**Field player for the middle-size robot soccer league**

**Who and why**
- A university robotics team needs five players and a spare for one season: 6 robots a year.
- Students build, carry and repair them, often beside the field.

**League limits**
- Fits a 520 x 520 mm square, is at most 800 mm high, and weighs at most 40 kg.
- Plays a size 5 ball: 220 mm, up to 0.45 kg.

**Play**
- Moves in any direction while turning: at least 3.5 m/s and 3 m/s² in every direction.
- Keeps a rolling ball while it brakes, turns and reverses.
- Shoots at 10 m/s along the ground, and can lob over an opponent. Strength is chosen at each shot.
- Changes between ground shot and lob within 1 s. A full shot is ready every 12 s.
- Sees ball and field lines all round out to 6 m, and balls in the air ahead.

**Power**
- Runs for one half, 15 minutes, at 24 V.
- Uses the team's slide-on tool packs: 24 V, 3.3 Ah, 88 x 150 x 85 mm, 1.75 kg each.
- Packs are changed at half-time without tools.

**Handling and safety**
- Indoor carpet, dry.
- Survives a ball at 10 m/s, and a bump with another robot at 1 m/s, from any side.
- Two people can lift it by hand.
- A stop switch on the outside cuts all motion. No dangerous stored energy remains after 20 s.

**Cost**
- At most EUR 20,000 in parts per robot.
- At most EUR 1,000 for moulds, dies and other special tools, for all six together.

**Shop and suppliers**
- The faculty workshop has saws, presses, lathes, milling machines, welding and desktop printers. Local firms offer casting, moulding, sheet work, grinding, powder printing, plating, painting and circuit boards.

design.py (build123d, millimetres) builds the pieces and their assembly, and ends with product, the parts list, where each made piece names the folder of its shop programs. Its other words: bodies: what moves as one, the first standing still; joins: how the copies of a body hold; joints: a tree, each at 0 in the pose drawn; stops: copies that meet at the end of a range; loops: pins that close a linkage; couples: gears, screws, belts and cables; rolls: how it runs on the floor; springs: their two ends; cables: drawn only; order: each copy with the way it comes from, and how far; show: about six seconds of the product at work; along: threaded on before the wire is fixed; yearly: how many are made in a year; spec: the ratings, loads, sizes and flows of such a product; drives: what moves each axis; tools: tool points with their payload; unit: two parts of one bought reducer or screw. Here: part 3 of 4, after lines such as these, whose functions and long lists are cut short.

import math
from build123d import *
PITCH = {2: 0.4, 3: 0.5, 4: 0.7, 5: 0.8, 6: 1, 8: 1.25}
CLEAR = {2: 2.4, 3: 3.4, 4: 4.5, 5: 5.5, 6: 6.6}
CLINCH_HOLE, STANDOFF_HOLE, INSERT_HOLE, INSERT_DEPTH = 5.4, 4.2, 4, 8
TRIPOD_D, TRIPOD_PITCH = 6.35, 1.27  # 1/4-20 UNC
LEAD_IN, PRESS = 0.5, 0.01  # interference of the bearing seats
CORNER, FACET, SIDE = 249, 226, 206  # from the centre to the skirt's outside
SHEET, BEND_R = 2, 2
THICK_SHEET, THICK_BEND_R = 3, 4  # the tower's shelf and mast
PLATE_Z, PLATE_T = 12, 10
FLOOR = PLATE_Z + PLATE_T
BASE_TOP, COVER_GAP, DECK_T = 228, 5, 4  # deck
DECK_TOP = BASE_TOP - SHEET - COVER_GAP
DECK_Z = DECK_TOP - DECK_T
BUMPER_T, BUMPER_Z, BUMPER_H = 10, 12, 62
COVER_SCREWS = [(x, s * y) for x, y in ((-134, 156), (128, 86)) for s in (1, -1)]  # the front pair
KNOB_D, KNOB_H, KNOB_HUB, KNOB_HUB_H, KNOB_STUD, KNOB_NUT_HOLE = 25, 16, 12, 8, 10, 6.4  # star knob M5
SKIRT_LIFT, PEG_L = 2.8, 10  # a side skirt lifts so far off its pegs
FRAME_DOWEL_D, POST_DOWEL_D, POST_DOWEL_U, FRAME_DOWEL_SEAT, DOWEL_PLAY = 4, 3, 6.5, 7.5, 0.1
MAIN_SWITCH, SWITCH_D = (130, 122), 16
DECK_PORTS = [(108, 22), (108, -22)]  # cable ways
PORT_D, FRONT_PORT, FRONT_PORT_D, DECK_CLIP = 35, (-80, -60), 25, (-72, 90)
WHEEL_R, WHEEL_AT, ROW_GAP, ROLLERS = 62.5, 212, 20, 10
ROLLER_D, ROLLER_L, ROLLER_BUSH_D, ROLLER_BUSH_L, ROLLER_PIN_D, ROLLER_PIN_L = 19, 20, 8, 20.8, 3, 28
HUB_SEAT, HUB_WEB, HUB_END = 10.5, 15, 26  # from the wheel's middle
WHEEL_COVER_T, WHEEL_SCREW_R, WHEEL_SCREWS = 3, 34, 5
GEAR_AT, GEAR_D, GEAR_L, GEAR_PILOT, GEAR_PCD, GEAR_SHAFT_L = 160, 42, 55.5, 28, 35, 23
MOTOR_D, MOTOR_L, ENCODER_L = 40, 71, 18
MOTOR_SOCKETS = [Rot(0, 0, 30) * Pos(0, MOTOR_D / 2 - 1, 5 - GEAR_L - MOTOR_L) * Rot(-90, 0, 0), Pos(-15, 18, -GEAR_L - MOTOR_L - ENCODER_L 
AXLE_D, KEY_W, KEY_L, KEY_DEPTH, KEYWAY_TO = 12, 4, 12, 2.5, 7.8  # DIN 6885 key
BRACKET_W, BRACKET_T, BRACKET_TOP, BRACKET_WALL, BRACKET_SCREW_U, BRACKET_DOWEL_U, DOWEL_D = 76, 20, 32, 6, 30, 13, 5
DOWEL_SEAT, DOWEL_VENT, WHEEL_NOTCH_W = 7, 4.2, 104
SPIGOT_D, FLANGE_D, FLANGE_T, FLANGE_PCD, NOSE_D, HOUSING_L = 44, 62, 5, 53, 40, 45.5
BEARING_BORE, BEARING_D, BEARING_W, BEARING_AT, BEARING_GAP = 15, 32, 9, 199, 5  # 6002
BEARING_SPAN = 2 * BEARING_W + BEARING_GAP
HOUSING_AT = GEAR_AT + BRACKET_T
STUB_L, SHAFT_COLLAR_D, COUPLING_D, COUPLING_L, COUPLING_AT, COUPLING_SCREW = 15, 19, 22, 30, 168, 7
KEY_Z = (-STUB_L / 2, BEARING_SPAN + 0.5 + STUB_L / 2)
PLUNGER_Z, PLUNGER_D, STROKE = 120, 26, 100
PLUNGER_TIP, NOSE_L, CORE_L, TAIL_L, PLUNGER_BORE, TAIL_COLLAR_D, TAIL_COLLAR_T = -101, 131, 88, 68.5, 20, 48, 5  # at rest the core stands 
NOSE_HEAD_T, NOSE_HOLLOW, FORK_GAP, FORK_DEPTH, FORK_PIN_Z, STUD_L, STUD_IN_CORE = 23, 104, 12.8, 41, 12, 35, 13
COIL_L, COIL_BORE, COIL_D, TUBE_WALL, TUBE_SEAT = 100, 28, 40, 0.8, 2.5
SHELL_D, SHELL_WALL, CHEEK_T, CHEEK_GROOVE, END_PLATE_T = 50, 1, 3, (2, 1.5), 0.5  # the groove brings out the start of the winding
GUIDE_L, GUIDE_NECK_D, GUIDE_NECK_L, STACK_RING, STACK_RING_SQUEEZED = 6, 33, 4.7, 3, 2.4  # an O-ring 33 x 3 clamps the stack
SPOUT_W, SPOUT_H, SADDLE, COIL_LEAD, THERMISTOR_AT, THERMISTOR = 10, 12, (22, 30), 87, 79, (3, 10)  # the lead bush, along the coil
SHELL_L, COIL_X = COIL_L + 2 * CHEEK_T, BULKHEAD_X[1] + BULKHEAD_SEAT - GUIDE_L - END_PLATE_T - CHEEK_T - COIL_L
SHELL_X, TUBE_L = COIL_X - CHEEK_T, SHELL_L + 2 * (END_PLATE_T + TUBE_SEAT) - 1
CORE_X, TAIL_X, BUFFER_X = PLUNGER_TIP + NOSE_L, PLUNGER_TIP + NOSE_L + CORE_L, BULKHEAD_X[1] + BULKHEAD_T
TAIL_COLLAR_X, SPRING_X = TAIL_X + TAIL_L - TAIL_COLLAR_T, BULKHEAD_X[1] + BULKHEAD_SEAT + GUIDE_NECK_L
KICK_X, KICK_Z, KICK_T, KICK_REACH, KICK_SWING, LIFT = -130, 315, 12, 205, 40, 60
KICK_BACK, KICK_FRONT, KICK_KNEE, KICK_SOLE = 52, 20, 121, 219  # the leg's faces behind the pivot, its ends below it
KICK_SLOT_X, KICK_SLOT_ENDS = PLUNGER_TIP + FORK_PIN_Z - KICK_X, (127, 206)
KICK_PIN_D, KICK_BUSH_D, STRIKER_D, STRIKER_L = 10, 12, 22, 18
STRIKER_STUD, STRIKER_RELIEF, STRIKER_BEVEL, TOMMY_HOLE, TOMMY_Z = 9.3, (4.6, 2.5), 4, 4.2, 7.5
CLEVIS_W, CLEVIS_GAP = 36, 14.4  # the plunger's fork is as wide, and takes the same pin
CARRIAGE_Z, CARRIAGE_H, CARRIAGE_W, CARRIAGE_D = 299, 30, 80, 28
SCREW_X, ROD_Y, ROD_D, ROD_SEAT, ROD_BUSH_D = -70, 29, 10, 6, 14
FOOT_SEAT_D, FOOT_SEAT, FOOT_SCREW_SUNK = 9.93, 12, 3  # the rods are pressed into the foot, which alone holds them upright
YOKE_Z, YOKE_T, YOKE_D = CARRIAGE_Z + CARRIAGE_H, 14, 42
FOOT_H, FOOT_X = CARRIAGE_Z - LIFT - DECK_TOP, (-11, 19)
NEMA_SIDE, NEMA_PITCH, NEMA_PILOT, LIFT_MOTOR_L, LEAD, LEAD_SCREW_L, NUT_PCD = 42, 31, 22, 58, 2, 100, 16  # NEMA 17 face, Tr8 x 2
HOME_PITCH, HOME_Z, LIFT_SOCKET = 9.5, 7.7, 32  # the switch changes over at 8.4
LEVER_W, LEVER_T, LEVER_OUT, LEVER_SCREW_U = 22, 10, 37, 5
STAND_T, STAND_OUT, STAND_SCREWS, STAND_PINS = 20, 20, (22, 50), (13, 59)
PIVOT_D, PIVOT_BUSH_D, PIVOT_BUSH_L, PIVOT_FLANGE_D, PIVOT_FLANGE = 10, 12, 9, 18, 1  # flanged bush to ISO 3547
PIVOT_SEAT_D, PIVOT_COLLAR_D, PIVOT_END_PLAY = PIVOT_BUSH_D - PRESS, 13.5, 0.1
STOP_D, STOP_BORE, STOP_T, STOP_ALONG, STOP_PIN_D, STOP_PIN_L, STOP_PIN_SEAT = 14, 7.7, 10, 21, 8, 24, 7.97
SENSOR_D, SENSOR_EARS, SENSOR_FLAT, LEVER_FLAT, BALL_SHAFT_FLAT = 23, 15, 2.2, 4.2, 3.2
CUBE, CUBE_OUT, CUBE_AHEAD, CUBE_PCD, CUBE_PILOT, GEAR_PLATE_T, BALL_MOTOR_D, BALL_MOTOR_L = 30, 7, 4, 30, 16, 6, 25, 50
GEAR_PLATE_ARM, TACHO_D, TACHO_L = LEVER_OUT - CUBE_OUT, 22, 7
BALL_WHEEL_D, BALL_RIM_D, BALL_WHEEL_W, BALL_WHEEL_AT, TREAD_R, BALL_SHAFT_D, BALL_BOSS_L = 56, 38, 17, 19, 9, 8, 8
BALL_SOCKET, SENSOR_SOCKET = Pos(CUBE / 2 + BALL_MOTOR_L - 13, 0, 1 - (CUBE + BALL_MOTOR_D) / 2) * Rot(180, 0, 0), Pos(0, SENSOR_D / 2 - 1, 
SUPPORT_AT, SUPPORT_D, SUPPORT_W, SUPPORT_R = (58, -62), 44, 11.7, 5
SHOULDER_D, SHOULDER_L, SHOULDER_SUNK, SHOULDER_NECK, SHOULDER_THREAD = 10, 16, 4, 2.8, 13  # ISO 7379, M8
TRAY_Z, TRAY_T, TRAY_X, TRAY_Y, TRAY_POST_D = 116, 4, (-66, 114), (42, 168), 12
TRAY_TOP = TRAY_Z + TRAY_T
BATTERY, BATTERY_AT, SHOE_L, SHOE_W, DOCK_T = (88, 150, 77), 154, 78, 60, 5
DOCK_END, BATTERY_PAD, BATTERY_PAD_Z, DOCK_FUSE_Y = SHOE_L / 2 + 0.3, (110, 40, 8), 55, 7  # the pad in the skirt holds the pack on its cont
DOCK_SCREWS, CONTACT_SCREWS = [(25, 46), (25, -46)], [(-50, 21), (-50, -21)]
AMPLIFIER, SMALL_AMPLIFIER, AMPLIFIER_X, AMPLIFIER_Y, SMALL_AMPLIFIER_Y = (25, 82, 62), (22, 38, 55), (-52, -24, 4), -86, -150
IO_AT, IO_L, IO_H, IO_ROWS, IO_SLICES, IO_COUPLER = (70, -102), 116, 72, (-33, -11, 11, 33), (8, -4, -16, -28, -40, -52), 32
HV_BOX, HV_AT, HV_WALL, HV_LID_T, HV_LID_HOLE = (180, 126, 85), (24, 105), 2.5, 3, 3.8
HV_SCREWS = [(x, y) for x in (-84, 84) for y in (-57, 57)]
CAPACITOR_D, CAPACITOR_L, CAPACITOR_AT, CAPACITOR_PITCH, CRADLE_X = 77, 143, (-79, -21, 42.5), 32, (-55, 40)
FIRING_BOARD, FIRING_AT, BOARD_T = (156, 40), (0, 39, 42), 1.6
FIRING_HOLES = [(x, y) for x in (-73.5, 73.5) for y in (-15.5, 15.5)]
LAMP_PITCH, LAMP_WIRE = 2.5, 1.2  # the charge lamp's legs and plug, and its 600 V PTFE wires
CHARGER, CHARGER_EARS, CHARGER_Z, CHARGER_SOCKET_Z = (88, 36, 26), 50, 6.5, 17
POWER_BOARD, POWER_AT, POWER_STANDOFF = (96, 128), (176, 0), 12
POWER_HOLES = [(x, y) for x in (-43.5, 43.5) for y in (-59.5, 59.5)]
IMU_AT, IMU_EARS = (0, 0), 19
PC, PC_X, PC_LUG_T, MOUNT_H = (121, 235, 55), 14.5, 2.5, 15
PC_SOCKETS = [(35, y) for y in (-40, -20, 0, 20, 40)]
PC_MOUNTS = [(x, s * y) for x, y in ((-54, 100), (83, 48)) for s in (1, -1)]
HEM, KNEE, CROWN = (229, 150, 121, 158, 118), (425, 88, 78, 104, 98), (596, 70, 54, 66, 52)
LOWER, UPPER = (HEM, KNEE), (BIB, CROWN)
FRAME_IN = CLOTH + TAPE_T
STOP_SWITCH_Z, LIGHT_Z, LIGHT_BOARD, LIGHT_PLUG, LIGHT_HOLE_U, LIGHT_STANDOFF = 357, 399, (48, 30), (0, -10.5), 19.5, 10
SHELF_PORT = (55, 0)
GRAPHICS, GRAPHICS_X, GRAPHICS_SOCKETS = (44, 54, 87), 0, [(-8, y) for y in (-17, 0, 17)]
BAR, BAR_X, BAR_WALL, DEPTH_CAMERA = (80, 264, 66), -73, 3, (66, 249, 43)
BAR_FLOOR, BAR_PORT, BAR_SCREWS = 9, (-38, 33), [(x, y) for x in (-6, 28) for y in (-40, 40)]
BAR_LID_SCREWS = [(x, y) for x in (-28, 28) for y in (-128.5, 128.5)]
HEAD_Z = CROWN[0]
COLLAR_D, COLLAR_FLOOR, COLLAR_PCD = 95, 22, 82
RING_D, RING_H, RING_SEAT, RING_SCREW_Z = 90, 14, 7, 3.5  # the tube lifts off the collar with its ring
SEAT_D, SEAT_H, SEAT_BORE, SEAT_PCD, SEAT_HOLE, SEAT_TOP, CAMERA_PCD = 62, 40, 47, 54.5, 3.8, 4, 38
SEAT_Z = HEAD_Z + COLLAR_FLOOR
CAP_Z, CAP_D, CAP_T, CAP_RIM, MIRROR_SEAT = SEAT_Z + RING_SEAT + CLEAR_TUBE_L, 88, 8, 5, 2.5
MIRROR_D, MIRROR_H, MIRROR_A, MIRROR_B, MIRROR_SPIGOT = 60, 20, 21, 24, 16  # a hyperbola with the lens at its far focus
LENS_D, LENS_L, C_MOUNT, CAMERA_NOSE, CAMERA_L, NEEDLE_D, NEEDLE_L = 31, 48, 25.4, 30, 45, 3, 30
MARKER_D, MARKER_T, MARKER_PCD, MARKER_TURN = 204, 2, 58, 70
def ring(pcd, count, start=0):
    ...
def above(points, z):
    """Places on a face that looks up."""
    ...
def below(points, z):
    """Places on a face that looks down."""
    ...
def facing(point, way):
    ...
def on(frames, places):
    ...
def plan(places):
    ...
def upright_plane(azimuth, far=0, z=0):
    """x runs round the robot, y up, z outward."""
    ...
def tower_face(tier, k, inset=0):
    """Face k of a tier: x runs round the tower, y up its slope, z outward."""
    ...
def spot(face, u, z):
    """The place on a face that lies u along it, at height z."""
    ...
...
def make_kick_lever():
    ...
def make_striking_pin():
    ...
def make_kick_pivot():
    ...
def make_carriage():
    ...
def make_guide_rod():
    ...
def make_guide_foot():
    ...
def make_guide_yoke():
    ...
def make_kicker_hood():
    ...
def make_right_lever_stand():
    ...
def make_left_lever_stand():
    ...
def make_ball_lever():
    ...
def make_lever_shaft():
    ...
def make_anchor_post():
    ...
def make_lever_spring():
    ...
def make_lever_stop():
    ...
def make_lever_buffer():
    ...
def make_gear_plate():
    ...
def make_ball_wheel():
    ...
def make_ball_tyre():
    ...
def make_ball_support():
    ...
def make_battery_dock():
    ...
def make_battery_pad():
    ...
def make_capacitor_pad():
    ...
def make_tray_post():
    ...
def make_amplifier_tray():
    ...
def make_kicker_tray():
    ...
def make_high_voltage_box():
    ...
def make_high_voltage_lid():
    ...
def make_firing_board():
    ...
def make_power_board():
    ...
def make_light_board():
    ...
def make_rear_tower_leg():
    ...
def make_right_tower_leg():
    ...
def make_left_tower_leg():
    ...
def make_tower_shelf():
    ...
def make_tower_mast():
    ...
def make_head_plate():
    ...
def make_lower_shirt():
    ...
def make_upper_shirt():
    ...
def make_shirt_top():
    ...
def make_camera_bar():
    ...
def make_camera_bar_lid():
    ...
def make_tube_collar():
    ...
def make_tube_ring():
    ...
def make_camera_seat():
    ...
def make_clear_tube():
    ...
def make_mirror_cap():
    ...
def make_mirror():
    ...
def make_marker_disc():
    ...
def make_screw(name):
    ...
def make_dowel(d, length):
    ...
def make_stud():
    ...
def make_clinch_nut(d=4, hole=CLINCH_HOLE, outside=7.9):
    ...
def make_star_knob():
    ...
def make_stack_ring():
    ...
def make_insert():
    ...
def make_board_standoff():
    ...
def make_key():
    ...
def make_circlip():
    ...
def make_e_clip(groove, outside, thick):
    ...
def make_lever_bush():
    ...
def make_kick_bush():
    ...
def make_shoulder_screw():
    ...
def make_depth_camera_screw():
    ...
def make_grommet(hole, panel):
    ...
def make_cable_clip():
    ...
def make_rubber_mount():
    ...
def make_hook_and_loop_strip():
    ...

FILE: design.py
# Bought units

def make_drive_motor():
    can = -GEAR_L - MOTOR_L
    with BuildPart() as motor:
        turned((0, can), (MOTOR_D, can, 1), (MOTOR_D, -GEAR_L), (GEAR_D, -GEAR_L, LEAD_IN), (GEAR_D, 0, LEAD_IN), (GEAR_PILOT - 0.04, 0), (GEAR_PILOT - 0.04, 2),
               (AXLE_D + 0.1, 2), (AXLE_D + 0.1, -12), (0, -12))
        drilled(above(ring(GEAR_PCD, 4, 45), 0), 4, 8)
        block((30, 41, ENCODER_L), Pos(0, 5, can - ENCODER_L))
        sockets((12, 8, 5), *MOTOR_SOCKETS)
    return motor.part


def make_drive_motor_shaft():
    with BuildPart() as shaft:
        turned((0, -11.9), (AXLE_D - 0.02, -11.9), (AXLE_D - 0.02, GEAR_SHAFT_L, LEAD_IN), (0, GEAR_SHAFT_L))
        with BuildSketch(Plane.YZ.offset(AXLE_D / 2 - KEY_DEPTH)):
            with Locations((0, GEAR_SHAFT_L - STUB_L / 2)):
                SlotOverall(KEY_L, KEY_W, rotation=90)
        extrude(amount=KEY_W, mode=Mode.SUBTRACT)
    return shaft.part


def make_ball_motor():
    with BuildPart() as motor:
        block((CUBE, CUBE, CUBE), Pos(0, 0, -CUBE))
        chamfer(motor.edges(), 1)
        boss([Pos()], CUBE_PILOT, 2)
        can = facing((CUBE / 2, 0, -CUBE / 2), (1, 0, 0))
        boss([can], BALL_MOTOR_D, BALL_MOTOR_L - TACHO_L)
        boss([can], TACHO_D, BALL_MOTOR_L)  # tachometer
        drilled([Pos(0, 0, 2)], BALL_SHAFT_D + 0.1, 20)
        drilled(below([(0, 0)], -CUBE), 9, 3)
        drilled(CUBE_THREADS, 3, 7)
        sockets((10, 8, 5), BALL_SOCKET)
    return motor.part


def make_ball_motor_shaft():
    end, flat = BALL_WHEEL_AT + BALL_WHEEL_W / 2, BALL_WHEEL_W + BALL_BOSS_L
    with BuildPart() as shaft:
        turned((0, -17.9), (BALL_SHAFT_D - 0.02, -17.9), (BALL_SHAFT_D - 0.02, end, LEAD_IN), (0, end))
        block((2, BALL_SHAFT_D, flat), Pos(BALL_SHAFT_FLAT + 1, 0, end - flat), mode=Mode.SUBTRACT)
    return shaft.part


def make_lever_potentiometer():
    with BuildPart() as case:
        with BuildSketch():
            SlotCenterToCenter(2 * SENSOR_EARS, 8)
        extrude(amount=2)
        boss([Pos()], SENSOR_D, 12)
        drilled([FLIP], 19, 4.5)
        drilled([FLIP], 10.1, 12)
        drilled(below(ring(2 * SENSOR_EARS, 2), 0), CLEAR[3], 2)
        sockets((9, 6, 5), SENSOR_SOCKET)
    return case.part


def make_potentiometer_rotor():
    with BuildPart() as rotor:
        sleeve(10, 6.05, 7)
        block((1.5, 5, 7), Pos(-SENSOR_FLAT - 0.77, 0))
    return rotor.part


def make_height_motor():
    with BuildPart() as motor:
        block((NEMA_SIDE, NEMA_SIDE, LIFT_MOTOR_L - 14), Pos(0, 0, 14 - LIFT_MOTOR_L))
        chamfer(motor.edges().filter_by(Axis.Z), 4.5)
        boss([Pos(0, 0, -LIFT_MOTOR_L)], 30, 14)  # encoder
        boss([Pos()], NEMA_PILOT, 2)
        drilled([Pos(0, 0, 2)], 8.1, 14)
        drilled(above(NEMA_HOLES, 0), 3, 5.5)
        sockets((10, 16, 5), Pos(NEMA_SIDE / 2, 0, -LIFT_SOCKET) * Rot(0, 90, 0))
    return motor.part


def make_lead_screw():
    with BuildPart() as screw:
        turned((0, -11.9), (8, -11.9), (8, LEAD_SCREW_L, 0.8), (0, LEAD_SCREW_L))
    return screw.part


def make_lead_nut():
    with BuildPart() as nut:
        turned((8.1, -10), (10.2, -10), (10.2, 0), (22, 0), (22, 3.5), (10.2, 3.5), (10.2, 5), (8.1, 5))
        drilled(below(ring(NUT_PCD, 4), 0), 3, 3.5)
    return nut.part


def make_home_switch():
    with BuildPart() as switch:
        block((19.8, 10.2, 6.4), Pos(0, -2.2))
        boss([Pos(-2.5, 0, 3.2) * Rot(90, 0, 0)], 2, HOME_Z)
        block((0.5, 6.4, 3.2), *above([(x, 6) for x in (-8, 0.8, 8)], 1.6))
        drilled(below(ring(HOME_PITCH, 2), 0), 2.35, 6.4)
    return switch.part


def make_battery():
    with BuildPart() as battery:
        block(BATTERY, Pos(0, 0, 7.5))
        fillet(battery.edges().filter_by(Axis.Z), 12)
        fillet(battery.edges().group_by(Axis.Z)[-1], 6)
        block((SHOE_L, SHOE_W - 8, 7.5))
        block((SHOE_L, SHOE_W, 4))
        block((20, 1, 3), *above([(-SHOE_L / 2, 8), (-SHOE_L / 2, -8)], 4.2), mode=Mode.SUBTRACT)  # contact slots
    return battery.part


def make_battery_contact():
    x = CONTACT_SCREWS[0][0]
    with BuildPart() as contact:
        block((12, 52, 3.5), Pos(x, 0))
        block((11, 28, 10), Pos(x - 0.5, 0))
        block((16, 1, 2.4), *above([(x + 12, 8), (x + 12, -8)], 4.5))
        drilled(below(CONTACT_SCREWS, 0), CLEAR[4], 3.5)
        block((0.76, 10.9, 7.5), Pos(x, DOCK_FUSE_Y, 2.5), mode=Mode.SUBTRACT)  # fuse socket for ISO 8820-3 mini blades
    return contact.part


def make_battery_fuse():
    with BuildPart() as fuse:  # ISO 8820-3, mini
        block((3.8, 10.9, 8.8))
        block((0.8, 2.8, 7.5), *above(ring(8.1, 2, 90), -7.5))
    return fuse.part


def make_amplifier(size):
    thick, length, height = size
    with BuildPart() as amplifier:
        block(size)
        block((6, length, 3), *(Pos(-thick / 2, 0, z) for z in range(10, height - 6, 7)), mode=Mode.SUBTRACT)  # cooling fins
        sockets((12, 9, 5), *above([(0, k * length / 3) for k in (-1, 0, 1)], height))  # supply, set value, motor
        drilled(below(ring(length / 2, 2, 90), 0), 3, 7.5)
    return amplifier.part


def make_terminal_rail():
    with BuildPart() as rail:  # EN 60715, 35 x 7.5
        half = [(13.5, 0), (13.5, 6.5), (17.5, 6.5), (17.5, 7.5), (12.5, 7.5), (12.5, 1)]
        extrude(outline([*half, *((-x, z) for x, z in reversed(half))], Plane.XZ), IO_L / 2, both=True)
        drilled(below(ring(IO_L - 24, 2, 90), 0), CLEAR[3], 1)
    return rail.part


def make_fieldbus_terminals():
    with BuildPart() as stack:
        block((100, IO_L, IO_H - 4), Pos(0, 0, 4))
        chamfer(stack.edges().filter_by(Axis.Y).group_by(Axis.Z)[-1], 6)
        block((35.2, IO_L, 1.1), Pos(0, 0, 6.4), mode=Mode.SUBTRACT)
        block((34, IO_L, 7.5), mode=Mode.SUBTRACT)
        block((100, 0.6, 8), *above([(0, y + 6) for y in IO_SLICES], IO_H - 8), mode=Mode.SUBTRACT)
        block((7, 8, 3), *above([(x, y) for x in IO_ROWS for y in (*IO_SLICES, IO_COUPLER)], IO_H - 3), mode=Mode.SUBTRACT)
    return stack.part


def make_capacitor():
    with BuildPart() as can:
        sleeve(CAPACITOR_D, 0, CAPACITOR_L, 2)
        boss(above(ring(CAPACITOR_PITCH, 2), CAPACITOR_L), 13, 5)
    return can.part


def make_charger():
    with BuildPart() as charger:
        block(CHARGER)
        block((2 * CHARGER_EARS + 8, 14, 1.5))
        drilled(below(ring(2 * CHARGER_EARS, 2), 0), CLEAR[3], 1.5)
        sockets((9, 12, 2), *(Pos(s * CHARGER[0] / 2, 0, CHARGER_SOCKET_Z) * Rot(0, 90 * s, 0) for s in SIDES))
    return charger.part


def make_computer():
    depth, width, height = PC
    lugs = [(x - PC_X, y) for x, y in PC_MOUNTS]
    with BuildPart() as computer:
        block(PC)
        chamfer(computer.edges().filter_by(Axis.Y), 1.5)
        block((18, 16, PC_LUG_T), *above(lugs, 0))
        drilled(below(lugs, 0), CLEAR[4], PC_LUG_T)
        block((4, 4, height - 20), *above([(x, s * width / 2) for x in range(-40, 30, 9) for s in SIDES], 10), mode=Mode.SUBTRACT)  # vents
        block((depth, 0.8, 1), *above([(0, s * (width / 2 - 24)) for s in SIDES], height - 1), mode=Mode.SUBTRACT)
        sockets((14, 10, 4), *above(PC_SOCKETS, height))
        sockets((8, 15, 2), *(Pos(depth / 2, s * (width / 2 - 18), z) * Rot(0, 90, 0) for s in SIDES for z in (24, 38)))
        boss([Pos(depth / 2, width / 2 - 10 - 7 * n, height - 7) * Rot(0, 90, 0) for n in range(4)], 4, 1)  # status lamps
    return computer.part


def make_graphics_module():
    depth, width, height = GRAPHICS
    with BuildPart() as module:
        block(GRAPHICS)
        block((28, 3, height), *above([(depth / 2, y) for y in range(-21, 22, 6)], 0), mode=Mode.SUBTRACT)  # heat sink
        sockets((14, 10, 4), *above(GRAPHICS_SOCKETS, height))
        drilled(below([(x - GRAPHICS_X, y) for x, y in GRAPHICS_SCREWS], 0), 3, 7.5)
    return module.part


def make_inertial_sensor():
    with BuildPart() as sensor:
        block((36, 28, 12))
        block((12, 2 * IMU_EARS + 8, 2))
        drilled(below(ring(2 * IMU_EARS, 2, 90), 0), CLEAR[3], 2)
    return sensor.part


def make_depth_camera():
    depth, width, height = DEPTH_CAMERA
    with BuildPart() as camera:
        block(DEPTH_CAMERA, Pos(-3, 0, 3.5))
        block((56, 96, 3.5), Pos(2, 0))
        front = Pos(-3 - depth / 2, 0, 3.5 + height / 2) * Rot(0, -90, 0)
        drilled([front * Pos(0, 95), front * Pos(0, 43)], 17, 3)  # colour and depth lenses
        block((16, 14, 1), *(front * Pos(0, y, -1) for y in (-17, 0, 17)), mode=Mode.SUBTRACT)  # infrared emitters
        drilled([FLIP], TRIPOD_D, 9)
    return camera.part


def make_mirror_camera():
    with BuildPart() as camera:
        block((34, 34, CAMERA_L), Pos(0, 0, -CAMERA_L))
        chamfer(camera.edges().filter_by(Axis.Z), 2.5)
        boss([Pos()], CAMERA_NOSE, 2 * SEAT_TOP)
        drilled([Pos(0, 0, 2 * SEAT_TOP)], C_MOUNT, 6)  # C-mount, 1 inch x 32
        drilled(above(ring(CAMERA_PCD, 4, 45), 0), 3, 6)
        sockets((16, 14, 4), Pos(0, 0, -CAMERA_L) * FLIP)
    return camera.part


def make_lens():
    with BuildPart() as lens:
        rings = [point for z in (10, 28) for point in ((LENS_D, z), (LENS_D - 2, z), (LENS_D - 2, z + 2), (LENS_D, z + 2))]
        turned((0, -4), (C_MOUNT, -4), (C_MOUNT, 0), (LENS_D, 0), *rings, (LENS_D, LENS_L, LEAD_IN), (LENS_D - 5, LENS_L), (18, LENS_L - 5), (0, LENS_L - 3))
    return lens.part


def make_stop_switch():
    with BuildPart() as switch:
        block((21, 15, 2))
        block((19, 12.7, 11), Pos(0, 0, -11))
        block((0.8, 4.8, 6.1), *above([(-3.5, 0), (3.5, 0)], -17.1))
        extrude(outline([(-8.3, 2), (8.3, 2), (8.3, 5.1), (-8.3, 3.1)], Plane.XZ), 5, both=True)
    return switch.part


def make_main_switch():
    with BuildPart() as switch:
        turned((0, -26), (14, -26), (14, -15), (SWITCH_D, -15), (SWITCH_D, 0), (18, 0), (18, 2, 0.8), (12.4, 2), (12.4, 1), (12, 1), (12, 2.3), (0, 2.3))
        block((0.5, 2.8, 7), *above(ring(5, 2), -33))
    return switch.part


def make_main_switch_nut():
    with BuildPart() as nut:
        with BuildSketch():
            RegularPolygon(9.5, 6, major_radius=False)
            Circle(SWITCH_D / 2, mode=Mode.SUBTRACT)
        extrude(amount=-3)
    return nut.part


def make_charge_lamp():
    with BuildPart() as lamp:
        turned((0, 0), (5.8, 0), (5.8, 1), (5, 1), (5, 8.6), (0, 8.6))
        fillet(lamp.edges().filter_by(GeomType.CIRCLE).sort_by(Axis.Z)[-1], 2.3)
        block((0.5, 0.5, 4), *above(ring(LAMP_PITCH, 2), -4))
    return lamp.part


# Where the copies stand

def sided(frames, points, z, turn=Pos()):
    return [frame * outward(s, point, z) * turn for s, frame in zip(SIDES, frames) for point in points]


def along(frames, *heights):
    return on(frames, [Pos(0, 0, z) for z in heights])


def placed(part, places):
    return [place * part for place in places]


CENTRE = [(0, 0)]
WHEELS = along(DRIVES, WHEEL_AT)
WHEEL_ROWS = on(WHEELS, ROWS)
ROLLER_PLACES = on(WHEEL_ROWS, ROW_ROLLERS)
WHEEL_BEARINGS = along(DRIVES, BEARING_AT, BEARING_AT + BEARING_W + BEARING_GAP)
KEYS = on(DRIVES, [Pos(AXLE_D / 2 - KEY_DEPTH, 0, z) * Rot(0, 90, 0) for z in (GEAR_AT + GEAR_SHAFT_L - STUB_L / 2, BEARING_AT + KEY_Z[0], BEARING_AT + KEY_Z[1])])
GUIDES = [SOLENOID * Pos(0, 0, SHELL_X - END_PLATE_T) * FLIP, SOLENOID * Pos(0, 0, SHELL_X + SHELL_L + END_PLATE_T)]
KICK_PIVOTS = [KICK, KICK * Pos(KICK_SLOT_X, PLUNGER_Z - KICK_Z)]
HEIGHT_MOTOR = YOKE * Pos(0, 0, YOKE_T) * FLIP
STAND_IN, STAND_FACE = STAND_OUT - STAND_T / 2, STAND_OUT + STAND_T / 2
PIVOT_BUSHES = on(sided(STANDS, CENTRE, STAND_OUT), [Pos(0, 0, STAND_T / 2), FLIP * Pos(0, 0, STAND_T / 2)])
SENSORS = [place * Rot(0, 0, 90 + 90 * s) for s, place in zip(SIDES, sided(STANDS, CENTRE, STAND_IN, FLIP))]
FIRING = HV * Pos(*FIRING_AT)
POWER = Pos(*POWER_AT, DECK_Z - POWER_STANDOFF) * FLIP
LIGHT = spot(REAR_FACE, 0, LIGHT_Z) * Pos(0, 0, -LIGHT_STANDOFF - BOARD_T)
STOP_SWITCH = spot(REAR_FACE, 0, STOP_SWITCH_Z) * Rot(0, 0, 90)
CAMERA_BAR = Pos(BAR_X, 0, KNEE[0])
BOX_INSERTS = on([HV], above(HV_SCREWS, HV_BOX[2]) + below(HV_SCREWS, 0) + above(CHARGER_SCREWS, CHARGER_Z)) + on([FIRING], above(FIRING_HOLES, 0))
BAR_INSERTS = on([CAMERA_BAR], above(BAR_LID_SCREWS, BAR[2]) + below(BAR_SCREWS, 0))
NUTS = {"Deck nut": below(DECK_NUTS, DECK_Z), "Mast nut": above(MAST_SCREWS, KNEE[0] + THICK_SHEET),
        "Shelf nut": on(SHELF_SCREWS, below(CENTRE, -SHEET - THICK_SHEET)), "Head nut": on(HEAD_SCREWS, below(CENTRE, -SHEET - THICK_SHEET))}
STRIPS = [spot(tower_face(LOWER, k, FRAME_IN), 0, 266) for k in LEG_FACES] + [spot(tower_face(UPPER, k, FRAME_IN), 0, 520) for k in (5, 0, 1)]

# Screws that join metal to metal, the studs and the striking pin are set with medium thread locker
SCREWS = {
    "Chassis screw": ("ISO7380 M6x20", below(plan(UPRIGHTS + SEAM_UPRIGHTS + MOUTH_POSTS), PLATE_Z)),
    "Bracket screw": ("ISO7380 M6x20", below(BRACKET_SCREWS, PLATE_Z)),
    "Bulkhead screw": ("ISO7380 M6x20", below(BULKHEAD_FEET, PLATE_Z)),
    "Stand screw": ("ISO7380 M6x20", below(STAND_FEET, PLATE_Z)),
    "Deck screw": ("ISO7380 M6x16", above(plan(UPRIGHTS + SEAM_UPRIGHTS) + BULKHEAD_TOPS[2:], DECK_TOP)),
    "Guide foot screw": ("ISO7380 M6x30", above(BULKHEAD_TOPS[:2], DECK_TOP + FOOT_H - 4)),

    "Skirt screw": ("ISO7380 M4x10", SKIRT_SCREWS),
    "Top cover screw": ("ISO7380 M4x16", above(COVER_SCREWS, BASE_TOP)),
    "Gearhead screw": ("ISO4762 M4x12", on(DRIVES, above(ring(GEAR_PCD, 4, 45), GEAR_AT + BRACKET_WALL))),
    "Housing screw": ("ISO4762 M4x12", on(DRIVES, above(ring(FLANGE_PCD, 4, 45), HOUSING_AT + FLANGE_T))),
    "Coupling set screw": ("ISO4026 M4x5", on(DRIVES, [facing((0, AXLE_D / 2 + 5, COUPLING_AT + COUPLING_SCREW), (0, 1, 0))])),
    "Wheel cover screw": ("ISO7380 M4x10", on(WHEEL_ROWS, above(ring(2 * WHEEL_SCREW_R, WHEEL_SCREWS, 180 / ROLLERS), ROLLER_PIN_D / 2 + WHEEL_COVER_T))),
    "Axle screw": ("ISO7380 M4x8", along(WHEELS, HUB_END + 1.2)),
    "Rod foot screw": ("ISO7380 M4x10", on([GUIDE_FOOT], below(RODS, FOOT_SCREW_SUNK))),
    "Rod screw": ("ISO7380 M4x16", on([YOKE], above(RODS, YOKE_T))),
    "Height motor screw": ("ISO4762 M3x10", on([YOKE], below(NEMA_HOLES, YOKE_T - 6))),
    "Lead nut screw": ("ISO4762 M3x20", on([CARRIAGE], below(ring(NUT_PCD, 4), CARRIAGE_H - 16))),
    "Home switch screw": ("ISO4762 M2x10", on([YOKE], along(HOME_SCREWS, 6.4))),
    "Hood screw": ("ISO4762 M3x10", HOOD_EARS[:2]),
    "Hood foot screw": ("ISO4762 M3x20", HOOD_EARS[2:]),
    "Lever set screw": ("ISO4026 M4x5", sided(LEVERS, [(-LEVER_FLAT - 5, 0)], LEVER_OUT, Rot(0, -90, 0))),
    "Gear plate screw": ("ISO7380 M4x12", on(GEAR_PLATES, below(GEAR_PLATE_SCREWS, 0))),
    "Ball motor screw": ("ISO7380 M3x10", on(CUBE_SEATS, above(ring(CUBE_PCD, 4, 45), GEAR_PLATE_T))),
    "Ball wheel set screw": ("ISO4026 M4x5", on(BALL_WHEELS, [facing((BALL_SHAFT_FLAT + 5, 0, (BALL_WHEEL_W + BALL_BOSS_L) / 2), (1, 0, 0))])),
    "Potentiometer screw": ("ISO7380 M3x8", on(SENSORS, above(ring(2 * SENSOR_EARS, 2), 2))),
    "Clip screw": ("ISO7380 M4x8", CLIP_SCREWS),
    "Dock screw": ("ISO4762 M4x12", on(DOCKS, above(DOCK_SCREWS, DOCK_T))),
    "Contact screw": ("ISO7380 M4x16", on(DOCKS, above(CONTACT_SCREWS, DOCK_T + 3.5))),
    "Post screw": ("ISO7380 M4x16", below(POST_FEET, PLATE_Z)),
    "Tray screw": ("ISO10642 M4x12", above(POST_FEET, TRAY_TOP)),
    "Amplifier screw": ("ISO7380 M3x8", below(AMPLIFIER_SCREWS, TRAY_Z)),
    "Rail screw": ("ISO7380 M3x6", above(RAIL_SCREWS, TRAY_TOP + 1)),
    "Box screw": ("ISO7380 M3x8", on([HV], below(HV_SCREWS, -TRAY_T))),
    "Box lid screw": ("ISO7380 M3x8", on([HV], above(HV_SCREWS, HV_BOX[2] + HV_LID_T))),
    "Charger screw": ("ISO7380 M3x6", on([HV], above(CHARGER_SCREWS, CHARGER_Z + 1.5))),
    "Firing board screw": ("ISO7380 M3x6", on([FIRING], above(FIRING_HOLES, BOARD_T))),
    "Power board screw": ("ISO7380 M3x6", on([POWER], above(POWER_HOLES, BOARD_T))),
    "Standoff screw": ("ISO7380 M3x8", above(POWER_POSTS, DECK_TOP)),
    "Inertial sensor screw": ("ISO7380 M3x6", above(IMU_SCREWS, DECK_TOP + 2)),
    "Computer screw": ("ISO7380 M4x6", above(PC_MOUNTS, DECK_TOP + MOUNT_H + PC_LUG_T)),
    "Tower foot screw": ("ISO7380 M4x10", above(DECK_NUTS[:6], DECK_TOP + SHEET)),
    "Light board screw": ("ISO7380 M3x6", on([LIGHT], below(ring(2 * LIGHT_HOLE_U, 2), 0))),
    "Shelf screw": ("ISO7380 M4x8", SHELF_SCREWS),
    "Mast screw": ("ISO7380 M4x10", below(MAST_SCREWS, KNEE[0] - THICK_SHEET)),
    "Head plate screw": ("ISO7380 M4x8", HEAD_SCREWS),
    "Graphics screw": ("ISO7380 M3x8", below(GRAPHICS_SCREWS, KNEE[0] - THICK_SHEET)),
    "Bar screw": ("ISO7380 M3x8", on([CAMERA_BAR], below(BAR_SCREWS, -THICK_SHEET))),
    "Bar lid screw": ("ISO7380 M3x8", on([CAMERA_BAR], above(BAR_LID_SCREWS, BAR[2] + SHEET))),
    "Collar screw": ("ISO7380 M4x10", below(ring(COLLAR_PCD, 3), HEAD_Z - SHEET)),
    "Seat screw": ("ISO4762 M3x10", below(ring(SEAT_PCD, 3, 60), SEAT_Z - SEAT_TOP)),
    "Camera screw": ("ISO7380 M3x8", above(ring(CAMERA_PCD, 4, 45), SEAT_Z + SEAT_H)),
    "Ring set screw": ("ISO4026 M3x10", on([Pos(0, 0, SEAT_Z)], RING_SCREWS)),
    "Mirror screw": ("ISO10642 M4x12", above(CENTRE, CAP_Z + CAP_T)),
    "Marker screw": ("ISO4762 M3x8", above(ring(MARKER_PCD, 2, MARKER_TURN), CAP_Z + CAP_T + MARKER_T)),
}


def screws(name):
    return placed(make_screw(name), SCREWS[name][1])


if __name__ == "__main__":
    assembly = Compound(children=[
        Pos(0, 0, PLATE_Z) * make_base_plate(),  # Base plate-1
        *placed(make_upright(), UPRIGHTS),  # Upright
        *placed(make_seam_upright(), SEAM_UPRIGHTS),  # Seam upright
        *placed(make_mouth_post(), MOUTH_POSTS),  # Mouth post
        *placed(make_dowel(POST_DOWEL_D, 12), above(POST_DOWELS, FLOOR - FRAME_DOWEL_SEAT)),  # Post dowel
        *placed(make_dowel(FRAME_DOWEL_D, 12), above(BULKHEAD_DOWELS + STAND_DOWELS, FLOOR - FRAME_DOWEL_SEAT)),  # Frame dowel
        *placed(make_dowel(FRAME_DOWEL_D, 16), above(BULKHEAD_DOWELS, DECK_Z - FRAME_DOWEL_SEAT)),  # Deck dowel
        *placed(make_dowel(FRAME_DOWEL_D, PEG_L), above(PEGS, FLOOR - FRAME_DOWEL_SEAT)),  # Skirt peg
        Pos(0, 0, DECK_Z) * make_deck(),  # Deck-1
        *placed(make_grommet(PORT_D, DECK_T), above(DECK_PORTS, DECK_TOP)),  # Deck grommet
        *placed(make_grommet(FRONT_PORT_D, DECK_T), above([FRONT_PORT], DECK_TOP)),  # Front grommet
        *placed(make_grommet(PORT_D, THICK_SHEET), above([SHELF_PORT], KNEE[0])),  # Shelf grommet
        *placed(make_cable_clip(), CABLE_CLIPS),  # Cable clip
        Pos(0, 0, BASE_TOP - SHEET) * make_top_cover(),  # Top cover-1
        *placed(ring_of(8, 4.3, COVER_GAP, 0.2), above(COVER_SCREWS, DECK_TOP)),  # Cover spacer
        Pos() * make_right_skirt(),  # Right skirt-1
        Pos() * make_left_skirt(),  # Left skirt-1
        Pos() * make_rear_skirt(),  # Rear skirt-1
        *placed(make_clinch_nut(5, KNOB_NUT_HOLE, 8.7), below(KNOBS, DECK_Z)),  # Knob nut
        *placed(make_star_knob(), above(KNOBS, DECK_TOP + SHEET)),  # Star knob
        *placed(make_side_bumper(), on([Pos(0, 0, BUMPER_Z + BUMPER_H / 2)], [Pos(), FLIP])),  # Side bumper
        Pos(0, 0, BUMPER_Z + BUMPER_H / 2) * make_rear_bumper(),  # Rear bumper-1
        *placed(make_motor_bracket(), along(DRIVES, GEAR_AT)),  # Motor bracket
        *placed(make_dowel(DOWEL_D, 16), above(BRACKET_DOWELS, FLOOR - DOWEL_SEAT)),  # Bracket dowel
        *placed(make_drive_motor(), along(DRIVES, GEAR_AT)),  # Drive motor
        *placed(make_drive_motor_shaft(), along(DRIVES, GEAR_AT)),  # Drive motor shaft
        *placed(make_coupling(), along(DRIVES, COUPLING_AT)),  # Coupling
        *placed(make_key(), KEYS),  # Key
        *placed(make_bearing_housing(), along(DRIVES, HOUSING_AT)),  # Bearing housing
        *placed(ring_of(BEARING_D, 20.8, BEARING_W, 0.3), WHEEL_BEARINGS),  # Wheel bearing outer
        *placed(ring_of(20.4, BEARING_BORE, BEARING_W), WHEEL_BEARINGS),  # Wheel bearing inner
        *placed(make_bearing_spacer(), along(DRIVES, BEARING_AT + BEARING_W)),  # Bearing spacer
        *placed(make_circlip(), along(DRIVES, BEARING_AT + BEARING_SPAN + 0.15)),  # Circlip
        *placed(make_wheel_shaft(), along(DRIVES, BEARING_AT)),  # Wheel shaft
        *placed(make_omni_wheel_hub(), WHEELS),  # Omni wheel hub
        *placed(ring_of(16, 4.3, 1.2), along(WHEELS, HUB_END)),  # Axle washer
        *placed(make_wheel_cover(), along(WHEEL_ROWS, ROLLER_PIN_D / 2)),  # Wheel cover
        *placed(make_roller(), ROLLER_PLACES),  # Roller
        *placed(make_roller_bush(), ROLLER_PLACES),  # Roller bush
        *placed(make_dowel(ROLLER_PIN_D, ROLLER_PIN_L), along(ROLLER_PLACES, -ROLLER_PIN_L / 2)),  # Roller pin
        *placed(make_bulkhead(), BULKHEADS),  # Bulkhead
        *placed(make_plunger_guide(), GUIDES),  # Plunger guide
        GUIDES[0] * Pos(0, 0, GUIDE_L + STACK_RING_SQUEEZED / 2) * make_stack_ring(),  # Stack ring-1
        *placed(make_coil_tube(), along([COIL], (COIL_L - TUBE_L) / 2)),  # Coil tube
        *placed(make_coil(), [COIL]),  # Solenoid coil
        *placed(make_coil_shell(), along([SOLENOID], SHELL_X)),  # Coil shell
        *placed(make_coil_cheek(), [COIL * Rot(0, 180, 0), COIL * Pos(0, 0, COIL_L)]),  # Coil cheek
        COIL * make_lead_bush(),  # Lead bush-1
        COIL * COIL_SENSOR * make_dowel(*THERMISTOR),  # Coil thermistor-1
        *placed(make_coil_end_plate(), along([SOLENOID], SHELL_X - END_PLATE_T, SHELL_X + SHELL_L)),  # Coil end plate
        *placed(make_plunger_nose(), along([SOLENOID], PLUNGER_TIP)),  # Plunger nose
        *placed(make_plunger_core(), along([SOLENOID], CORE_X)),  # Plunger core
        *placed(make_plunger_tail(), along([SOLENOID], TAIL_X)),  # Plunger tail
        *placed(make_stud(), along([SOLENOID], CORE_X + STUD_IN_CORE, TAIL_X - STUD_IN_CORE + STUD_L)),  # Plunger stud
        *placed(make_plunger_buffer(), along([SOLENOID], BUFFER_X)),  # Plunger buffer
        *placed(make_return_buffer(), along([SOLENOID], PLUNGER_TIP + NOSE_HEAD_T)),  # Return buffer
        *placed(make_plunger_spring(), along([SOLENOID], SPRING_X)),  # Plunger spring
        KICK * make_kick_lever(),  # Kick lever-1
        KICK * Pos(KICK_FRONT, -KICK_REACH) * Rot(0, -90, 0) * make_striking_pin(),  # Striking pin-1
        *placed(make_kick_bush(), along([KICK, KICK * FLIP], KICK_T / 2)),  # Kick bush
        *placed(make_kick_pivot(), KICK_PIVOTS),  # Kick pivot
        *placed(make_e_clip(8, 16, 1), along(on(KICK_PIVOTS, [Pos(), FLIP]), CLEVIS_W / 2 + 0.2)),  # Kick clip
        CARRIAGE * make_carriage(),  # Carriage-1
        *placed(ring_of(ROD_BUSH_D, ROD_D, 10, 0.3), on([CARRIAGE], above(RODS, 0) + below(RODS, CARRIAGE_H))),  # Carriage bush
        GUIDE_FOOT * make_guide_foot(),  # Guide foot-1
        *placed(make_guide_rod(), on([GUIDE_FOOT], above(RODS, FOOT_H - FOOT_SEAT))),  # Guide rod
        YOKE * make_guide_yoke(),  # Guide yoke-1
        HEIGHT_MOTOR * make_height_motor(),  # Height motor-1
        HEIGHT_MOTOR * make_lead_screw(),  # Lead screw-1
        YOKE * make_lead_nut(),  # Lead nut-1
        YOKE * spot(YOKE_FRONT, 0, HOME_Z) * make_home_switch(),  # Home switch-1
        Pos() * make_kicker_hood(),  # Kicker hood-1
        STANDS[0] * Pos(0, 0, STAND_OUT) * make_right_lever_stand(),  # Right lever stand-1
        STANDS[1] * Pos(0, 0, -STAND_OUT) * make_left_lever_stand(),  # Left lever stand-1
        *placed(make_lever_bush(), PIVOT_BUSHES),  # Lever bush
        *placed(make_lever_shaft(), sided(LEVERS, CENTRE, 0)),  # Lever shaft
        *placed(make_e_clip(8, 16, 1), sided(LEVERS, CENTRE, STAND_IN - PIVOT_FLANGE - PIVOT_END_PLAY - 1.15)),  # Lever clip
        *placed(make_ball_lever(), [lever * Pos(0, 0, s * LEVER_OUT) for s, lever in zip(SIDES, LEVERS)]),  # Ball lever
        *placed(make_lever_potentiometer(), SENSORS),  # Lever potentiometer
        *placed(make_potentiometer_rotor(), sided(LEVERS, CENTRE, -2)),  # Potentiometer rotor
        *placed(make_dowel(STOP_PIN_D, STOP_PIN_L), STOP_PINS),  # Stop pin
        *placed(make_lever_stop(), sided(STANDS, LEVER_STOPS[:1], STAND_FACE)),  # Lever stop
        *placed(make_lever_buffer(), sided(STANDS, LEVER_STOPS[1:], STAND_FACE)),  # Lever buffer
        *placed(make_anchor_post(), [post for pair in SPRING_POSTS for post in pair]),  # Anchor post
        *placed(make_lever_spring(), LEVER_SPRINGS),  # Lever spring
        *placed(make_gear_plate(), [GEAR_PLATES[0] * Pos(0, 0, GEAR_PLATE_T) * FLIP, GEAR_PLATES[1]]),  # Gear plate
        *placed(make_dowel(FRAME_DOWEL_D, 12), on(GEAR_PLATES, above(GEAR_PLATE_DOWELS, 0))),  # Gear plate dowel
        *placed(make_ball_motor(), CUBES),  # Ball motor
        *placed(make_ball_motor_shaft(), on(CUBES, [Rot(0, 0, 180)])),  # Ball motor shaft
        *placed(make_ball_wheel(), BALL_WHEELS),  # Ball wheel
        *placed(make_ball_tyre(), BALL_WHEELS),  # Ball tyre
        *placed(make_ball_support(), sided(STANDS, [SUPPORT_AT], STAND_IN - 0.15, FLIP)),  # Ball support
        *placed(make_shoulder_screw(), sided(STANDS, [SUPPORT_AT], STAND_IN + SHOULDER_SUNK, FLIP)),  # Shoulder screw
        *placed(make_battery_dock(), DOCKS),  # Battery dock
        *placed(make_battery_contact(), along(DOCKS, DOCK_T)),  # Dock contact
        *placed(make_battery(), along(DOCKS, DOCK_T)),  # Battery
        *placed(make_battery_fuse(), on(DOCKS, [Pos(CONTACT_SCREWS[0][0], DOCK_FUSE_Y, DOCK_T + 10)])),  # Battery fuse
        *placed(make_battery_pad(), [upright_plane(60 * s, SIDE - SHEET, BATTERY_PAD_Z).location * FLIP for s in SIDES]),  # Battery pad
        *placed(make_tray_post(), above(POST_FEET, FLOOR)),  # Tray post
        Pos(0, 0, TRAY_Z) * make_amplifier_tray(),  # Amplifier tray-1
        *placed(make_amplifier(AMPLIFIER), above([(x, AMPLIFIER_Y) for x in AMPLIFIER_X], TRAY_TOP)),  # Drive amplifier
        *placed(make_amplifier(SMALL_AMPLIFIER), above([(x, SMALL_AMPLIFIER_Y) for x in AMPLIFIER_X], TRAY_TOP)),  # Small amplifier
        Pos(*IO_AT, TRAY_TOP) * make_terminal_rail(),  # Terminal rail-1
        Pos(*IO_AT, TRAY_TOP) * make_fieldbus_terminals(),  # Fieldbus terminals-1
        Pos(0, 0, TRAY_Z) * make_kicker_tray(),  # Kicker tray-1
        HV * make_high_voltage_box(),  # High voltage box-1
        HV * make_high_voltage_lid(),  # High voltage lid-1
        *placed(make_insert(), BOX_INSERTS),  # Box insert
        HV * Pos(*CAPACITOR_AT) * Rot(0, 90, 0) * make_capacitor(),  # Capacitor-1
        HV * Pos(sum(CRADLE_X) / 2, CAPACITOR_AT[1], HV_BOX[2]) * FLIP * make_capacitor_pad(),  # Capacitor pad-1
        HV * Pos(*FIRING_AT[:2], CHARGER_Z) * make_charger(),  # Charger-1
        FIRING * make_firing_board(),  # Firing board-1
        POWER * make_power_board(),  # Power board-1
        *placed(make_board_standoff(), below(POWER_POSTS, DECK_Z)),  # Board standoff
        Pos(*MAIN_SWITCH, BASE_TOP) * make_main_switch(),  # Main switch-1
        Pos(*MAIN_SWITCH, BASE_TOP - SHEET) * make_main_switch_nut(),  # Main switch nut-1
        Pos(*IMU_AT, DECK_TOP) * make_inertial_sensor(),  # Inertial sensor-1
        *placed(make_rubber_mount(), above(PC_MOUNTS, DECK_TOP)),  # Rubber mount
        Pos(PC_X, 0, DECK_TOP + MOUNT_H) * make_computer(),  # Computer-1
        Pos() * make_rear_tower_leg(),  # Rear tower leg-1
        Pos() * make_right_tower_leg(),  # Right tower leg-1
        Pos() * make_left_tower_leg(),  # Left tower leg-1
        STOP_SWITCH * make_stop_switch(),  # Stop switch-1
        *placed(ring_of(STANDOFF_HOLE, 3, LIGHT_STANDOFF), on(LIGHT_POSTS, [FLIP])),  # Light standoff
        LIGHT * make_light_board(),  # Light board-1
        CHARGE_LAMP * Pos(0, 0, -SHEET - 1) * make_charge_lamp(),  # Charge lamp-1
        Pos() * make_tower_shelf(),  # Tower shelf-1
        Pos() * make_tower_mast(),  # Tower mast-1
        Pos() * make_head_plate(),  # Head plate-1
        Pos(GRAPHICS_X, 0, KNEE[0]) * make_graphics_module(),  # Graphics module-1
        CAMERA_BAR * make_camera_bar(),  # Camera bar-1
        CAMERA_BAR * Pos(0, 0, BAR[2]) * make_camera_bar_lid(),  # Camera bar lid-1
        *placed(make_insert(), BAR_INSERTS),  # Bar insert
        CAMERA_BAR * Pos(0, 0, BAR_FLOOR) * make_depth_camera(),  # Depth camera-1
        CAMERA_BAR * Pos(0, 0, 4) * FLIP * make_depth_camera_screw(),  # Depth camera screw-1
        *placed(make_hook_and_loop_strip(), STRIPS),  # Hook and loop strip
        Pos() * make_lower_shirt(),  # Lower shirt-1
        Pos() * make_upper_shirt(),  # Upper shirt-1
        Pos(0, 0, HEAD_Z) * make_shirt_top(),  # Shirt top-1
        Pos(0, 0, HEAD_Z) * make_tube_collar(),  # Tube collar-1
        Pos(0, 0, SEAT_Z) * make_camera_seat(),  # Camera seat-1
        Pos(0, 0, SEAT_Z + SEAT_H - SEAT_TOP) * make_mirror_camera(),  # Mirror camera-1
        Pos(0, 0, SEAT_Z + SEAT_H + SEAT_TOP) * make_lens(),  # Lens-1
        Pos(0, 0, SEAT_Z) * make_tube_ring(),  # Tube ring-1
        Pos(0, 0, SEAT_Z + RING_SEAT) * make_clear_tube(),  # Clear tube-1
        Pos(0, 0, CAP_Z) * make_mirror_cap(),  # Mirror cap-1
        Pos(0, 0, CAP_Z) * make_mirror(),  # Mirror-1
        Pos(0, 0, CAP_Z - MIRROR_H + 6 - NEEDLE_L) * make_dowel(NEEDLE_D, NEEDLE_L),  # Glare needle-1
        Pos(0, 0, CAP_Z + CAP_T) * make_marker_disc(),  # Marker disc-1
        *placed(make_clinch_nut(), NUTS["Deck nut"]),  # Deck nut
        *placed(make_clinch_nut(), NUTS["Shelf nut"]),  # Shelf nut
        *placed(make_clinch_nut(), NUTS["Mast nut"]),  # Mast nut
        *placed(make_clinch_nut(), NUTS["Head nut"]),  # Head nut
        *screws("Chassis screw"),  # Chassis screw
        *screws("Bracket screw"),  # Bracket screw
        *screws("Bulkhead screw"),  # Bulkhead screw
        *screws("Stand screw"),  # Stand screw
        *screws("Deck screw"),  # Deck screw
        *screws("Guide foot screw"),  # Guide foot screw
        *screws("Skirt screw"),  # Skirt screw
        *screws("Top cover screw"),  # Top cover screw
        *screws("Gearhead screw"),  # Gearhead screw
        *screws("Housing screw"),  # Housing screw
        *screws("Coupling set screw"),  # Coupling set screw
        *screws("Wheel cover screw"),  # Wheel cover screw
        *screws("Axle screw"),  # Axle screw
        *screws("Rod foot screw"),  # Rod foot screw
        *screws("Rod screw"),  # Rod screw
        *screws("Height motor screw"),  # Height motor screw
        *screws("Lead nut screw"),  # Lead nut screw
        *screws("Home switch screw"),  # Home switch screw
        *screws("Hood screw"),  # Hood screw
        *screws("Hood foot screw"),  # Hood foot screw
        *screws("Lever set screw"),  # Lever set screw
        *screws("Gear plate screw"),  # Gear plate screw
        *screws("Ball motor screw"),  # Ball motor screw
        *screws("Ball wheel set screw"),  # Ball wheel set screw
        *screws("Potentiometer screw"),  # Potentiometer screw
        *screws("Clip screw"),  # Clip screw
        *screws("Dock screw"),  # Dock screw
        *screws("Contact screw"),  # Contact screw
        *screws("Post screw"),  # Post screw
        *screws("Tray screw"),  # Tray screw
        *screws("Amplifier screw"),  # Amplifier screw
        *screws("Rail screw"),  # Rail screw
        *screws("Box screw"),  # Box screw
        *screws("Box lid screw"),  # Box lid screw
        *screws("Charger screw"),  # Charger screw
        *screws("Firing board screw"),  # Firing board screw
        *screws("Power board screw"),  # Power board screw
        *screws("Standoff screw"),  # Standoff screw
        *screws("Inertial sensor screw"),  # Inertial sensor screw
        *screws("Computer screw"),  # Computer screw
        *screws("Tower foot screw"),  # Tower foot screw
        *screws("Light board screw"),  # Light board screw
        *screws("Shelf screw"),  # Shelf screw
        *screws("Mast screw"),  # Mast screw
        *screws("Head plate screw"),  # Head plate screw
        *screws("Graphics screw"),  # Graphics screw
        *screws("Bar screw"),  # Bar screw
        *screws("Bar lid screw"),  # Bar lid screw
        *screws("Collar screw"),  # Collar screw
        *screws("Seat screw"),  # Seat screw
        *screws("Camera screw"),  # Camera screw
        *screws("Ring set screw"),  # Ring set screw
        *screws("Mirror screw"),  # Mirror screw
        *screws("Marker screw"),  # Marker screw
    ])

# The product

def copies(name, count, group=0):
    """The names of one group of copies, where each group has so many."""
    return [f"{name}-{group * count + n + 1}" for n in range(count)]


def kit(group, counts):
    return [copy for name, count in counts.items() for copy in copies(name, count, group)]


def xyz(vector):
    return [round(c, 4) + 0 for c in vector]


def at(place, *point):
    return xyz((place * Pos(*point)).position)


def way(place, *direction):
    return xyz((place * Pos(*direction or (0, 0, 1))).position - place.position)


def made(material, finish, *names, **more):
    return {name: {"folder": name.lower().replace(" ", "_"), "material": material, "finish": finish, **more} for name in names}


def unit(name, material, finish, grams, *threads, **more):
    return {"bought": name, "material": material, "finish": finish, "grams": grams, **({"threads": sum(threads, [])} if threads else {}), **more}


def thread(places, d, depth, male=False, pitch=None):
    return [{"male": male, "d": d, "pitch": pitch or PITCH[d], "from": at(p, 0, 0, 0), "to": at(p, 0, 0, -depth)} for p in places]


PLATE, HARD_ALLOY, BENDING_ALLOY, STEEL, ACETAL = "aluminium 6061-T6", "aluminium 7075-T6", "aluminium 5052-H32", "steel C45", "acetal (POM)"
BLACK, ANODISED, BLACK_PLASTIC, ORANGE = "black paint", "black anodised", "black plastic", "#f26a1b fabric"
DRIVE_MOTOR = "DC gear motor 24 V 150 W, 40 mm, with planetary gearbox 42 mm 12:1 and 500-line encoder"
BALL_MOTOR = "DC gear motor 24 V 20 W, 25 mm, with right-angle gearbox 5:1 and tachometer"
LIFT_MOTOR = "DC servo motor 24 V 30 W, NEMA 17, with encoder, lead screw Tr8 x 2 and flange nut"
POTENTIOMETER = "hollow-shaft potentiometer 5 kohm, 6 mm bore, flange mount"

PIECES = {
    **made(PLATE, "aluminium", "Base plate", "Upright", "Seam upright", "Motor bracket", "Bearing housing", "Omni wheel hub", "Wheel cover", "Tray post",
           "Amplifier tray", "Kicker tray", "Gear plate", "Ball wheel"),
    **made(PLATE, ANODISED, "Deck", "Mouth post", "Carriage", "Guide foot", "Guide yoke", "Right lever stand", "Left lever stand", "Tube collar", "Tube ring", "Camera seat"),
    **made(PLATE, "polished aluminium", "Mirror"),
    **made(BENDING_ALLOY, BLACK, "Top cover", "Right skirt", "Left skirt", "Rear skirt", "Rear tower leg", "Right tower leg", "Left tower leg", "Tower shelf", "Tower mast",
           "Head plate", "Camera bar lid"),
    **made(HARD_ALLOY, ANODISED, "Kick lever", threads=thread([facing((KICK_FRONT, -KICK_REACH, 0), (-1, 0, 0))], 6, KICK_SLOT_X - KICK_FRONT - KICK_PIN_D / 2)),
    **made(HARD_ALLOY, ANODISED, "Bulkhead", "Ball lever"),
    **made(STEEL, "blackened steel", "Striking pin", threads=thread([Pos(0, 0, -STRIKER_RELIEF[1])], 6, STRIKER_STUD - STRIKER_RELIEF[1], male=True)),
    **made(HARD_ALLOY, "aluminium", "Plunger nose", "Plunger tail"),
    **made(STEEL, "steel", "Wheel shaft", "Bearing spacer"),
    **made(STEEL, "blackened steel", "Coupling"),
    **made("stainless steel 303", "stainless steel", "Anchor post"),
    **made("alloy steel 42CrMo4", "blackened steel", "Lever shaft"),
    **made("hardened shaft steel", "steel", "Kick pivot", "Guide rod"),
    **made("copper", "copper", "Solenoid coil"),
    **made("mild steel S235", "zinc steel", "Plunger core", "Coil shell"),
    **made("steel DC01", "zinc steel", "Coil end plate"),
    **made("spring steel", "spring steel", "Plunger spring", "Lever spring"),
    **made("brass C360", "brass", "Roller bush"),
    **made(ACETAL, "white plastic", "Plunger guide", "Ball support"),
    **made("phenolic laminate", "brown plastic", "Coil tube"),
    **made("TPU", "black rubber", "Roller"),  # polyurethane, 90 Shore A
    **made("rubber NBR", "black rubber", "Ball tyre", "Lever stop"),
    **made("rubber", "black rubber", "Plunger buffer", "Return buffer", "Lever buffer"),  # a well-damped butyl compound, 70 Shore A
    **made("PA12", "white plastic", "Coil cheek", "Lead bush"),
    **made("foam", "#1c1c1e foam", "Side bumper", "Rear bumper", "Battery pad", "Capacitor pad"),
    **made("fabric", ORANGE, "Lower shirt", "Upper shirt", "Shirt top"),
    **made("PA12", BLACK_PLASTIC, "Battery dock", "Kicker hood", "Camera bar"),
    **made("PETG", "dark grey plastic", "High voltage box", "High voltage lid"),
    **made("ABS", BLACK_PLASTIC, "Mirror cap"),
    **made("ABS", "#fbbd2a plastic", "Marker disc"),
    **made("acrylic", "clear", "Clear tube"),
    **made("FR4", "green plastic", "Firing board", "Power board"),
    **made("FR4", BLACK_PLASTIC, "Light board"),
    **{name: {"bought": size} for name, (size, _) in SCREWS.items()},
    **{name: {"bought": "CLINCH M4"} for name in NUTS},
    **{name: {"bought": size} for name, size in {
        "Bracket dowel": "ISO2338 5x16", "Roller pin": "ISO2338 3x28", "Glare needle": "ISO2338 3x30", "Stack ring": "ORING 33x3",
        "Post dowel": "ISO2338 3x12", "Frame dowel": "ISO2338 4x12", "Deck dowel": "ISO2338 4x16", "Skirt peg": "ISO2338 4x10", "Knob nut": "CLINCH M5",
        "Wheel bearing outer": "BEARING 6002", "Wheel bearing inner": "BEARING 6002", "Kick clip": "DIN6799 8", "Lever clip": "DIN6799 8", "Gear plate dowel": "ISO2338 4x12",
        "Box insert": "INSERT M3x6", "Bar insert": "INSERT M3x6", "Light standoff": "STANDOFF M3x10", "Stop switch": "SWITCH rocker", "Charge lamp": "LED 5"}.items()},
    "Cover spacer": unit("aluminium round spacer M4 x 5, plain, outside 8", "aluminium", "aluminium", 0.5),
    "Key": unit("parallel key DIN6885 A 4 x 4 x 12, steel C45", "steel", "steel", 1.4),
    "Circlip": unit("bore circlip DIN 472 32 x 1.2, groove 33.7 x 1.3", "spring steel", "blackened steel", 2.3, flexible=True),
    "Axle washer": unit("large or penny washer M4, 16 x 1.2, zinc steel", "steel", "zinc steel", 1.8),
    "Plunger stud": unit(f"threaded stud M8 x {STUD_L}, DIN 976, steel 8.8", "steel", "zinc steel", 11, thread([Pos()], 8, STUD_L, male=True)),
    "Kick bush": unit("flanged plain bush 10 x 12 x 7, flange 18, plastic", "PA6", "dark grey plastic", 0.5),
    "Carriage bush": unit("sintered bronze bush 10 x 14 x 10", "sintered bronze", "bronze", 5),
    "Lever bush": unit("flanged composite bush 10 x 12 x 9, flange 18", "mild steel strip with sintered bronze and PTFE lining", "tin-plated steel", 3.39),
    "Stop pin": unit("hardened dowel pin 8 m6 x 24, steel, ISO 8734", "hardened steel, 60 HRC", "ground steel", 9.47),
    "Shoulder screw": unit("shoulder screw 10 x 16, M8, ISO 7379, 12.9", "steel", "blackened steel", 24, thread([Pos(0, 0, -SHOULDER_NECK)], 8, SHOULDER_THREAD - SHOULDER_NECK, male=True)),
    "Star knob": unit("star knob 25 with stud M5 x 10", "PA6", BLACK_PLASTIC, 9, thread([Pos()], 5, KNOB_STUD, male=True)),
    "Battery fuse": unit("mini blade fuse 32 V 30 A", "PA6", "green plastic", 0.6),
    "Coil thermistor": unit("NTC thermistor probe 10 kohm, 3 x 10, insulated for 2 kV", "PA6", BLACK_PLASTIC, 0.2),
    "Depth camera screw": unit("button head socket screw 1/4-20 x 1/2", "steel", "blackened steel", 4, thread([Pos()], TRIPOD_D, 12.7, male=True, pitch=TRIPOD_PITCH)),
    "Deck grommet": unit("nylon snap-in grommet for a 35 mm hole, 4 mm panel", "PA6", BLACK_PLASTIC, 1.8, flexible=True),
    "Front grommet": unit("nylon snap-in grommet for a 25 mm hole, 4 mm panel", "PA6", BLACK_PLASTIC, 1.2, flexible=True),
    "Shelf grommet": unit("nylon snap-in grommet for a 35 mm hole, 3 mm panel", "PA6", BLACK_PLASTIC, 1.4, flexible=True),
    "Cable clip": unit("nylon P-clip 4 mm, 10 wide, M4, black", "PA6", BLACK_PLASTIC, 0.55),
    "Board standoff": unit("brass board pillar M3 x 12, tapped through", "brass", "brass", 2, thread([FLIP, Pos(0, 0, POWER_STANDOFF)], 3, 6)),
    "Rubber mount": unit("rubber buffer mount 15 x 15 M4, stud 10 mm and tapped hole", "rubber", "black rubber", 7, thread([Pos()], 4, 10, male=True), thread([Pos(0, 0, MOUNT_H)], 4, 4)),
    "Home switch": unit("snap-action limit switch 24 V 5 A, pin plunger, 20 x 10 x 6.4", "PA6", BLACK_PLASTIC, 1.6),
    "Main switch": unit("latching push switch, M16 barrel, 24 V 3 A", "aluminium", ANODISED, 12, thread([Pos()], SWITCH_D, 15, male=True, pitch=1)),
    "Main switch nut": unit("switch nut M16 x 1, 19 across flats", "brass", "nickel", 2.8, thread([Pos()], SWITCH_D, 3, pitch=1)),
    "Hook and loop strip": unit("self-adhesive hook and loop tape 20 x 50", "fabric", "black fabric", 0.8),
    "Drive motor": unit(DRIVE_MOTOR, "steel", "steel", 840, thread(above(ring(GEAR_PCD, 4, 45), 0), 4, 8)),
    "Drive motor shaft": unit(DRIVE_MOTOR, "steel", "steel", 30),
    "Ball motor": unit(BALL_MOTOR, "aluminium", "aluminium", 250, thread(CUBE_THREADS, 3, 7)),
    "Ball motor shaft": unit(BALL_MOTOR, "steel", "steel", 20),
    "Height motor": unit(LIFT_MOTOR, "steel", BLACK, 330, thread(above(NEMA_HOLES, 0), 3, 5.5)),
    "Lead screw": unit(LIFT_MOTOR, "stainless steel", "stainless steel", 42),
    "Lead nut": unit(LIFT_MOTOR, "brass", "brass", 12, thread(below(ring(NUT_PCD, 4), 0), 3, 3.5)),
    "Lever potentiometer": unit(POTENTIOMETER, "PA6", BLACK_PLASTIC, 8),
    "Potentiometer rotor": unit(POTENTIOMETER, "PA6", "white plastic", 1),
    "Battery": unit("NiMH slide-on battery pack 24 V 3.3 Ah", "ABS", BLACK_PLASTIC, 1750),
    "Dock contact": unit("battery terminal block, two blades and fuse socket, 24 V 40 A", "PA6", BLACK_PLASTIC, 14),
